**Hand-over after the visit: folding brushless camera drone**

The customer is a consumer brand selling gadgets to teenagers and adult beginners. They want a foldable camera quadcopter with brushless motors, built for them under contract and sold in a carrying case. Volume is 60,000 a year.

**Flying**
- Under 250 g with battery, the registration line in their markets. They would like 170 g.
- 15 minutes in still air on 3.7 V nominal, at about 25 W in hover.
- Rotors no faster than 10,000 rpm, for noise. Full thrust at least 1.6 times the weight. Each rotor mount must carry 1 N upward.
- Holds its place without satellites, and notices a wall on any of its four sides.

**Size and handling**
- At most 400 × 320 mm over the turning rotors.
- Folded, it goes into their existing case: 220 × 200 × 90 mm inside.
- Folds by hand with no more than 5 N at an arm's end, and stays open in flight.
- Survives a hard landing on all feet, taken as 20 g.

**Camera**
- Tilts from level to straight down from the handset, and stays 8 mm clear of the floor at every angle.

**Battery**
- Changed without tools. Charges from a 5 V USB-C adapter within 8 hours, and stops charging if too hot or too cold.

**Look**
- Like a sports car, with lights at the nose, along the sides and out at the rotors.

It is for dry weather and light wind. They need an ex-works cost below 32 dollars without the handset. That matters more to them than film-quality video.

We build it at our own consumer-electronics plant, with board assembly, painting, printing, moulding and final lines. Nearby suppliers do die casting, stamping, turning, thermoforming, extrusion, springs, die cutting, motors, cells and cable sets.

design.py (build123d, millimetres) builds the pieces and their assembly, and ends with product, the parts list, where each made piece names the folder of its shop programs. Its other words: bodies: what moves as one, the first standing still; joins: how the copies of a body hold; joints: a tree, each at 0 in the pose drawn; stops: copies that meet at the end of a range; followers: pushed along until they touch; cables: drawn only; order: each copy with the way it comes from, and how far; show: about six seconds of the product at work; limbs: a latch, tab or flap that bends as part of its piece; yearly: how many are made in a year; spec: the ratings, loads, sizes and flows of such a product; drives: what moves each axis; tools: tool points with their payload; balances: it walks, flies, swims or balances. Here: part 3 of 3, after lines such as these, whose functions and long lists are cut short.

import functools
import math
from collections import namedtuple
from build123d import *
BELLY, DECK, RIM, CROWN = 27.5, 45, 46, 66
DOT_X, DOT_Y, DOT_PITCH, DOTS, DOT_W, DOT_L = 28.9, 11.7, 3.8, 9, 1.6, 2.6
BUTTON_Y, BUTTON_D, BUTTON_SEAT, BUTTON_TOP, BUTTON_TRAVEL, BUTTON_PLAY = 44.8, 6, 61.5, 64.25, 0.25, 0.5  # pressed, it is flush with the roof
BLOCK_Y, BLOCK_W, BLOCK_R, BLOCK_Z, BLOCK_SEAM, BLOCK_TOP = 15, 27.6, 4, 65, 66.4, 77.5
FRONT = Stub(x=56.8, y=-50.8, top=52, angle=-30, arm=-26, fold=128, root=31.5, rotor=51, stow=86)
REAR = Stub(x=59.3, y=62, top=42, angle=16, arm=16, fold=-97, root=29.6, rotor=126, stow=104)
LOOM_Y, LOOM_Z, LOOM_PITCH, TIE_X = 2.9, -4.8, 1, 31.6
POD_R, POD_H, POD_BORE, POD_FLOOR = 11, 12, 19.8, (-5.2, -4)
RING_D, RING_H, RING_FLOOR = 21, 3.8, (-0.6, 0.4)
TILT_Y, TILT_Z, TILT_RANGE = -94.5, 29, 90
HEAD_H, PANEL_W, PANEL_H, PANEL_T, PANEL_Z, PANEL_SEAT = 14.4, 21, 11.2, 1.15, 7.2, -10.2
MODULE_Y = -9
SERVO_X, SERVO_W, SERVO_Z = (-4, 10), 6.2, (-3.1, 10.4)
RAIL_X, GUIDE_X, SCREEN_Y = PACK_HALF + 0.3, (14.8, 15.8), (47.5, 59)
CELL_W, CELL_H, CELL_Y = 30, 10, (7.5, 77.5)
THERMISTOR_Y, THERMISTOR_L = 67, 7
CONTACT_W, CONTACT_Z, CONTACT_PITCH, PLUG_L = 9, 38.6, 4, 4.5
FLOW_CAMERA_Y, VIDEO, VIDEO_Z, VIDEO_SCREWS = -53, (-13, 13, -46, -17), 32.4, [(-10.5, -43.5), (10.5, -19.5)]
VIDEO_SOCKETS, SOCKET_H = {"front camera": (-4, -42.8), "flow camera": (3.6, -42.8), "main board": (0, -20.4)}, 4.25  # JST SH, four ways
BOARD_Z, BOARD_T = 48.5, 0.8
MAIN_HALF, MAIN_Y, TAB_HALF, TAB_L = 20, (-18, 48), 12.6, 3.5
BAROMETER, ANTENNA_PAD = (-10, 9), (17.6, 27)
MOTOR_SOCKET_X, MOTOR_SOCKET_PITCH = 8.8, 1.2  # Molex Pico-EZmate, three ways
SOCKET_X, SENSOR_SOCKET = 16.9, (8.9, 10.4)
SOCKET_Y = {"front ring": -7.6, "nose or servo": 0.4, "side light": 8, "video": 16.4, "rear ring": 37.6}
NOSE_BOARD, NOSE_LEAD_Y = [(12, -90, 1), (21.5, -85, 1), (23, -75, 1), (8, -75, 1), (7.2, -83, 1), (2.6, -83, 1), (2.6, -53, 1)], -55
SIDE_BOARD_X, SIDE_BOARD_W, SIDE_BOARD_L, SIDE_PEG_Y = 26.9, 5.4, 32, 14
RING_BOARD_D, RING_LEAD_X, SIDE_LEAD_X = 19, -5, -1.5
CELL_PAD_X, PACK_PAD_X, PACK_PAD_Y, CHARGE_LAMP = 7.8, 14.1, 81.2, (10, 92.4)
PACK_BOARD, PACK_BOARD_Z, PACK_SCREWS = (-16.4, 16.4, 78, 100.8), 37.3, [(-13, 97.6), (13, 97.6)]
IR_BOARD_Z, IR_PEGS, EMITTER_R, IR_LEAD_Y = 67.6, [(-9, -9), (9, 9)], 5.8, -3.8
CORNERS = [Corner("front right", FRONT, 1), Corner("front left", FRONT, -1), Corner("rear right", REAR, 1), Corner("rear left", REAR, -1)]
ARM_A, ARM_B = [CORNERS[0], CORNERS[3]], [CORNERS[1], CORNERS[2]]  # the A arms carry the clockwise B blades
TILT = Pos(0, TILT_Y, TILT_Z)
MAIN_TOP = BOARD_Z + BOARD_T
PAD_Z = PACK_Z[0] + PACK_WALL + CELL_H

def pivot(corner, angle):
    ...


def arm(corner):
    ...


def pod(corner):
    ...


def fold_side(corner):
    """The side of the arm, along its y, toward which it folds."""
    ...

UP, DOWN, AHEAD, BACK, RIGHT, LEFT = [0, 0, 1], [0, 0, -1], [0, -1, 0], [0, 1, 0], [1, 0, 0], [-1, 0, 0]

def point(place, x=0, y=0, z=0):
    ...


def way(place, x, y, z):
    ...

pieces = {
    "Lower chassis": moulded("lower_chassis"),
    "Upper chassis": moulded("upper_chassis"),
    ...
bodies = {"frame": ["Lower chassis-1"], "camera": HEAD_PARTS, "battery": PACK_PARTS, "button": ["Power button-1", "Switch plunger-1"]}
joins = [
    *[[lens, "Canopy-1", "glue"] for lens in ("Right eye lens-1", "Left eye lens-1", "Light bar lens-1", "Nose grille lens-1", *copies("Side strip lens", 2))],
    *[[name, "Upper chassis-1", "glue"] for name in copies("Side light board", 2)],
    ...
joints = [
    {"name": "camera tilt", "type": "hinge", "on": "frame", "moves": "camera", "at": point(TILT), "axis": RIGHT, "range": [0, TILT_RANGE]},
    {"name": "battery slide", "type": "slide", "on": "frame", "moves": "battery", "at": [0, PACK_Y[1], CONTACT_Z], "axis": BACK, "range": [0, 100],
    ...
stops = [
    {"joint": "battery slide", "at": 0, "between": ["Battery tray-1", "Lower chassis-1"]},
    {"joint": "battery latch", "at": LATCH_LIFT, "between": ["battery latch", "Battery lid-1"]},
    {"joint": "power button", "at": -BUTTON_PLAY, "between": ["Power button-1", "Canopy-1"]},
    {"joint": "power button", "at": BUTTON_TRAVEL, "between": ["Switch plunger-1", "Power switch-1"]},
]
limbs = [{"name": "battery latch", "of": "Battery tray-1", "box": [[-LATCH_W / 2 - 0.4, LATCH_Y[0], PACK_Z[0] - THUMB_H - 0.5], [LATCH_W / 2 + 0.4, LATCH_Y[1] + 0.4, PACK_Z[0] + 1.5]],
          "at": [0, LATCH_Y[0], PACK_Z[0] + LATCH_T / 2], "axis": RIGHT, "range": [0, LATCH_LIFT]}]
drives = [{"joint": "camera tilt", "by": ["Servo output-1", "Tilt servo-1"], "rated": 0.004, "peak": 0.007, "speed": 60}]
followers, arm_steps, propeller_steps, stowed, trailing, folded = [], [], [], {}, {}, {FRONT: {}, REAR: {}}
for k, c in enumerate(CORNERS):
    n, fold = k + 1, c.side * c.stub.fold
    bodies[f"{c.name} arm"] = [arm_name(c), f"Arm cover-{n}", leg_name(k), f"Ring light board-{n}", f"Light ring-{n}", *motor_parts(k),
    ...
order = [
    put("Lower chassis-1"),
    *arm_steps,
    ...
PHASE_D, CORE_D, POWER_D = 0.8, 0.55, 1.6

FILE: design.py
LEAD_D = 0.9  # the cores of a ring's or a camera's lead are drawn as one cable
TWO_CORES, SERVO_CORES, FOUR_CORES = ("red", "black"), ("orange", "red", "brown"), ("red", "yellow", "green", "black")
SENSOR_CORES = ("red", "orange", "yellow", "green", "blue", "white", "black")


def cable(d, colour, *stations):
    return {"d": d, "finish": f"{colour} rubber", "through": list(stations)}


def lead(colours, across, *stations):
    """Thin cores side by side, spread in that direction."""
    shifts = [Vector(across) * (CORE_D + 0.05) * (k - (len(colours) - 1) / 2) for k in range(len(colours))]
    return [cable(CORE_D, colour, *[[body, [round(v, 3) for v in Vector(at) + shift], to] for body, at, to in stations]) for colour, shift in zip(colours, shifts)]


def station(body, place, at, heading_to):
    return [body, point(place, *at), way(place, *heading_to)]


def fixed(at, heading_to, side=1, body="frame"):
    """A station on the right side of the body, or its twin on the left."""
    return station(body, Pos(), (side * at[0], *at[1:]), (side * heading_to[0], *heading_to[1:]))


def socket(name, side):
    return fixed((SOCKET_X, SOCKET_Y[name], MAIN_TOP), DOWN, side)  # the lead's JST SH plug is left out


def through_arm(corner, k):
    """Wire k of four: through the tie, round the pivot sleeve on the side that slackens as the arm folds, and down into the lower cheek."""
    body, link, stub, lane = f"{corner.name} arm", arm(corner), pivot(corner, corner.stub.angle), fold_side(corner)
    out, drop = LOOM_PITCH * (k % 2 - 0.5), LOOM_PITCH * (k // 2 - 0.5)
    return [
        station(body, link, (TIE_X + 2, (LOOM_Y + out) * lane, LOOM_Z - drop), LEFT),
        station(body, link, (12, (LOOM_Y + out) * lane, LOOM_Z - 0.3 - drop), (-1, 0, -0.1)),
        station(body, link, (2 + 0.4 * out, (4.2 + 0.9 * out) * lane, -7.8 - drop), (-1, 0.3 * lane, -0.6)),
        station("frame", stub, (-4 - 0.7 * out, (3.2 + 0.7 * out) * lane, -11.7 - drop), (-0.65, -0.7 * lane, -0.3)),
        station("frame", stub, (-9.5, (0.6 + out) * lane, -12.2 - drop), LEFT),
        station("frame", stub, (-28, 2 * out * lane, -12.2 - drop), LEFT),
    ]


def to_main_board(corner, k):
    """Up through the deck and into way k of the motor's socket; the fourth lead goes to the ring's socket."""
    side, x, z = corner.side, MOTOR_SOCKET_X + (k - 1) * MOTOR_SOCKET_PITCH, MAIN_TOP + PHASE_D / 2  # the plugs are left out
    if corner.stub is FRONT:
        if k == 3:
            return [fixed((16.7, -29.7, RIM + 0.5), (-0.5, 0.35, 1), side), fixed((14, -16, 56), BACK, side), socket("front ring", side)]
        return [fixed((x + 3.5, -33.5 + 0.8 * k, RIM), (-0.7, 0.5, 0.8), side), fixed((x, MAIN_Y[0] - TAB_L, z), BACK, side), fixed((x, MAIN_Y[0], z), BACK, side)]
    y = 51 + 1.3 * (3 - k)
    rise = [fixed((RAIL_X + 2.6, y, DECK - 6), UP, side), fixed((RAIL_X + 2.4, y, RIM + 2), UP, side)]
    if k == 3:
        return [*rise, fixed((17.5, 44, 56), AHEAD, side), socket("rear ring", side)]
    return [*rise, fixed((14 + 0.3 * k, y + 4.5, 53), (-1, 0.1, -0.1), side), fixed((x, MAIN_Y[1] + TAB_L, z), AHEAD, side), fixed((x, MAIN_Y[1], z), AHEAD, side)]


def video_socket(name, heading_to):
    return fixed((*VIDEO_SOCKETS[name], VIDEO_Z + BOARD_T + SOCKET_H), heading_to)


def from_head(x, z, shift):
    """Out through the left trunnion, back along the housing and into the chassis."""
    return [
        station("camera", TILT, (x, shift, z), LEFT),
        station("frame", TILT, (-18, shift, z), LEFT),
        station("frame", TILT, (-22.8 + shift, 5.5, z + 1.5), (0, 1, 0.5)),
        station("frame", TILT, (-22.8 + shift, 20.5, 9.3), BACK),
        station("frame", TILT, (-22.6 + shift, 25, 9.3), (0.15, 1, 0)),
    ]


cables = []

for c in CORNERS:
    body, lane = f"{c.name} arm", fold_side(c)
    for k, colour in enumerate(("red", "white", "black")):
        y = lane * (0, 1, -1)[k]
        start = [station(body, pod(c), (-6.7, y, RING_FLOOR[1]), DOWN), station(body, pod(c), (-9.9, y, -2.5), LEFT)]
        cables.append(cable(PHASE_D, colour, *start, *through_arm(c, k), *to_main_board(c, k)))
    start = [station(body, pod(c), (RING_LEAD_X, 0, POD_FLOOR[1]), DOWN), station(body, pod(c), (RING_LEAD_X - 3.2, 2.8 * lane, POD_FLOOR[1] - 4.1), (-1, 0.45 * lane, 0)),
             station(body, pod(c), (-16, 3.6 * lane, POD_FLOOR[1] - 3.4), (-1, 0, 0.15))]
    cables.append(cable(LEAD_D, "blue", *start, *through_arm(c, 3), *to_main_board(c, 3)))
for side, colour in ((1, "red"), (-1, "black")):
    pad_z, beside_cell = PACK_BOARD_Z + BOARD_T + POWER_D / 2, CELL_W / 2 + POWER_D / 2 + 0.05
    cables += [
        cable(POWER_D, colour, fixed((CELL_PAD_X, CELL_Y[1], pad_z), BACK, side, "battery"), fixed((CELL_PAD_X, PACK_PAD_Y, pad_z), BACK, side, "battery")),
        cable(POWER_D, colour, fixed((PACK_PAD_X, PACK_PAD_Y + 1.5, pad_z), AHEAD, side, "battery"), fixed((beside_cell, CELL_Y[1] - 3, pad_z), AHEAD, side, "battery"),
              fixed((beside_cell, CELL_Y[0] + 1, pad_z), AHEAD, side, "battery"), fixed((10, 3, pad_z), LEFT, side, "battery"), fixed((CONTACT_W / 2 + 1, 3, pad_z), LEFT, side, "battery")),
        *lead(TWO_CORES, BACK, fixed((SIDE_BOARD_X + SIDE_LEAD_X, DOT_Y, RIM + BOARD_T), UP, side), fixed((21, 9.8, 54.5), (-1, -0.4, 0), side), socket("side light", side)),
    ]
cables += [
    *lead(TWO_CORES, RIGHT, fixed((0, NOSE_LEAD_Y, BOARD_Z + BOARD_T), UP), fixed((1, -49, 56), (0.2, 1, 0)), fixed((14.5, -5, 57.5), (0.3, 1, 0)), socket("nose or servo", 1)),
    *lead(("black", "black"), RIGHT, fixed((0, THERMISTOR_Y + THERMISTOR_L, PAD_Z + 0.3), BACK, body="battery"), fixed((0, CELL_Y[1], PAD_Z + 0.4), BACK, body="battery"),
          fixed((0, PACK_PAD_Y - 1, PACK_BOARD_Z + BOARD_T), DOWN, body="battery")),
    *lead(SENSOR_CORES, RIGHT, fixed((0, BLOCK_Y + IR_LEAD_Y, IR_BOARD_Z), DOWN), fixed((0, BLOCK_Y + IR_LEAD_Y, BLOCK_Z - 1), DOWN), fixed((1.5, 17, 60.5), (0.4, 1, 0)),
          fixed((8.5, 36, 60.3), BACK), fixed((8.9, 58, 60), BACK), fixed((8.9, 60.3, 57.7), DOWN), fixed((8.9, 58, 55.4), AHEAD), fixed((8.9, 15, 57.5), AHEAD),
          fixed((*SENSOR_SOCKET, MAIN_TOP), DOWN)),
    *lead(SERVO_CORES, (0.7, 0, 0.7), *from_head(SERVO_X[0], 0.8, 0.8), fixed((-13, -58, 41), (0.5, 1, 0.3)), fixed((-3, -30, 50), (0, 1, 0.6)), fixed((-12, -4, 57.5), (-0.6, 1, 0)), socket("nose or servo", -1)),
    cable(LEAD_D, "brown", station("camera", TILT, (-2.5, MODULE_Y + 3.6, -PANEL_Z), BACK), *from_head(-9.5, -0.8, -0.8), fixed((-14, -59, 37.5), (0.7, 1, 0)),
          fixed((-10.5, -32, 38), BACK), fixed((-7, -28.5, 39), RIGHT), fixed((-4, -33, 40.5), AHEAD), fixed((-4, -39, 41), AHEAD), video_socket("front camera", DOWN)),
    cable(LEAD_D, "brown", fixed((0, FLOW_CAMERA_Y, BELLY + 3.6), UP), fixed((1.8, -47.5, 41.5), (0.35, 1, 0)), video_socket("flow camera", DOWN)),
    *lead(FOUR_CORES, RIGHT, video_socket("main board", UP), fixed((0.3, -24, 41), AHEAD), fixed((1.5, -38, 42), AHEAD), fixed((1.5, -41, 45), UP), fixed((1.5, -37, 48.5), (0, 1, 0.3)),
          fixed((0, -15, 58), (-0.2, 1, 0)), fixed((-12.5, 12, 57.5), (-0.7, 1, 0)), socket("video", -1)),
    cable(0.6, "white", fixed((*ANTENNA_PAD, MAIN_TOP), UP), fixed((15.5, 30, 57.5), (-0.4, 1, 0.3)), fixed((13.5, 52, 59), BACK)),  # the radio's aerial
    cable(0.6, "grey", fixed((11, -32, VIDEO_Z + BOARD_T), UP), fixed((13, -36, 36.5), (0.3, -1, 0)), fixed((16, -62, 36.5), AHEAD)),  # the video module's aerial
]

spin = {f"{c.name} rotor": 2160 * (-1 if c in ARM_A else 1) for c in CORNERS}
product = {
    "name": "Folding brushless camera quadcopter drone",
    "yearly": 60000,
    "pieces": pieces,
    "bodies": bodies,
    "joins": joins,
    "joints": joints,
    "stops": stops,
    "limbs": limbs,
    "followers": followers,
    "drives": drives,
    "tools": [{"on": "Front camera-1", "at": point(TILT, 0, PANEL_SEAT, -PANEL_Z), "payload_kg": 0}],
    "balances": True,
    "cables": cables,
    "order": order,
    "show": [
        {"move": stowed, "seconds": 0.3},
        {"move": folded[FRONT], "seconds": 0.7},
        {"move": folded[REAR], "seconds": 0.6},
        {"move": dict.fromkeys(folded[REAR], 0), "seconds": 0.6},
        {"move": dict.fromkeys(folded[FRONT], 0), "seconds": 0.7},
        {"move": {"power button": BUTTON_TRAVEL, **trailing}, "seconds": 0.3},
        {"move": {"power button": 0}, "light": True, "seconds": 0.2},
        {"move": {**spin, **dict.fromkeys(trailing, 0), "camera tilt": TILT_RANGE}, "seconds": 1.4, "steady": True},
        {"move": {**{name: 2 * turns for name, turns in spin.items()}, "camera tilt": 0}, "seconds": 1.4, "steady": True},
    ],
    "spec": {"grams": 170, "volts": 3.7, "watts": 25, "run_hours": 0.25, "rpm": 10000,
             "loads": [{"on": f"Motor rotor-{k + 1}", "newtons": 1, "way": UP} for k in range(len(CORNERS))]},
}
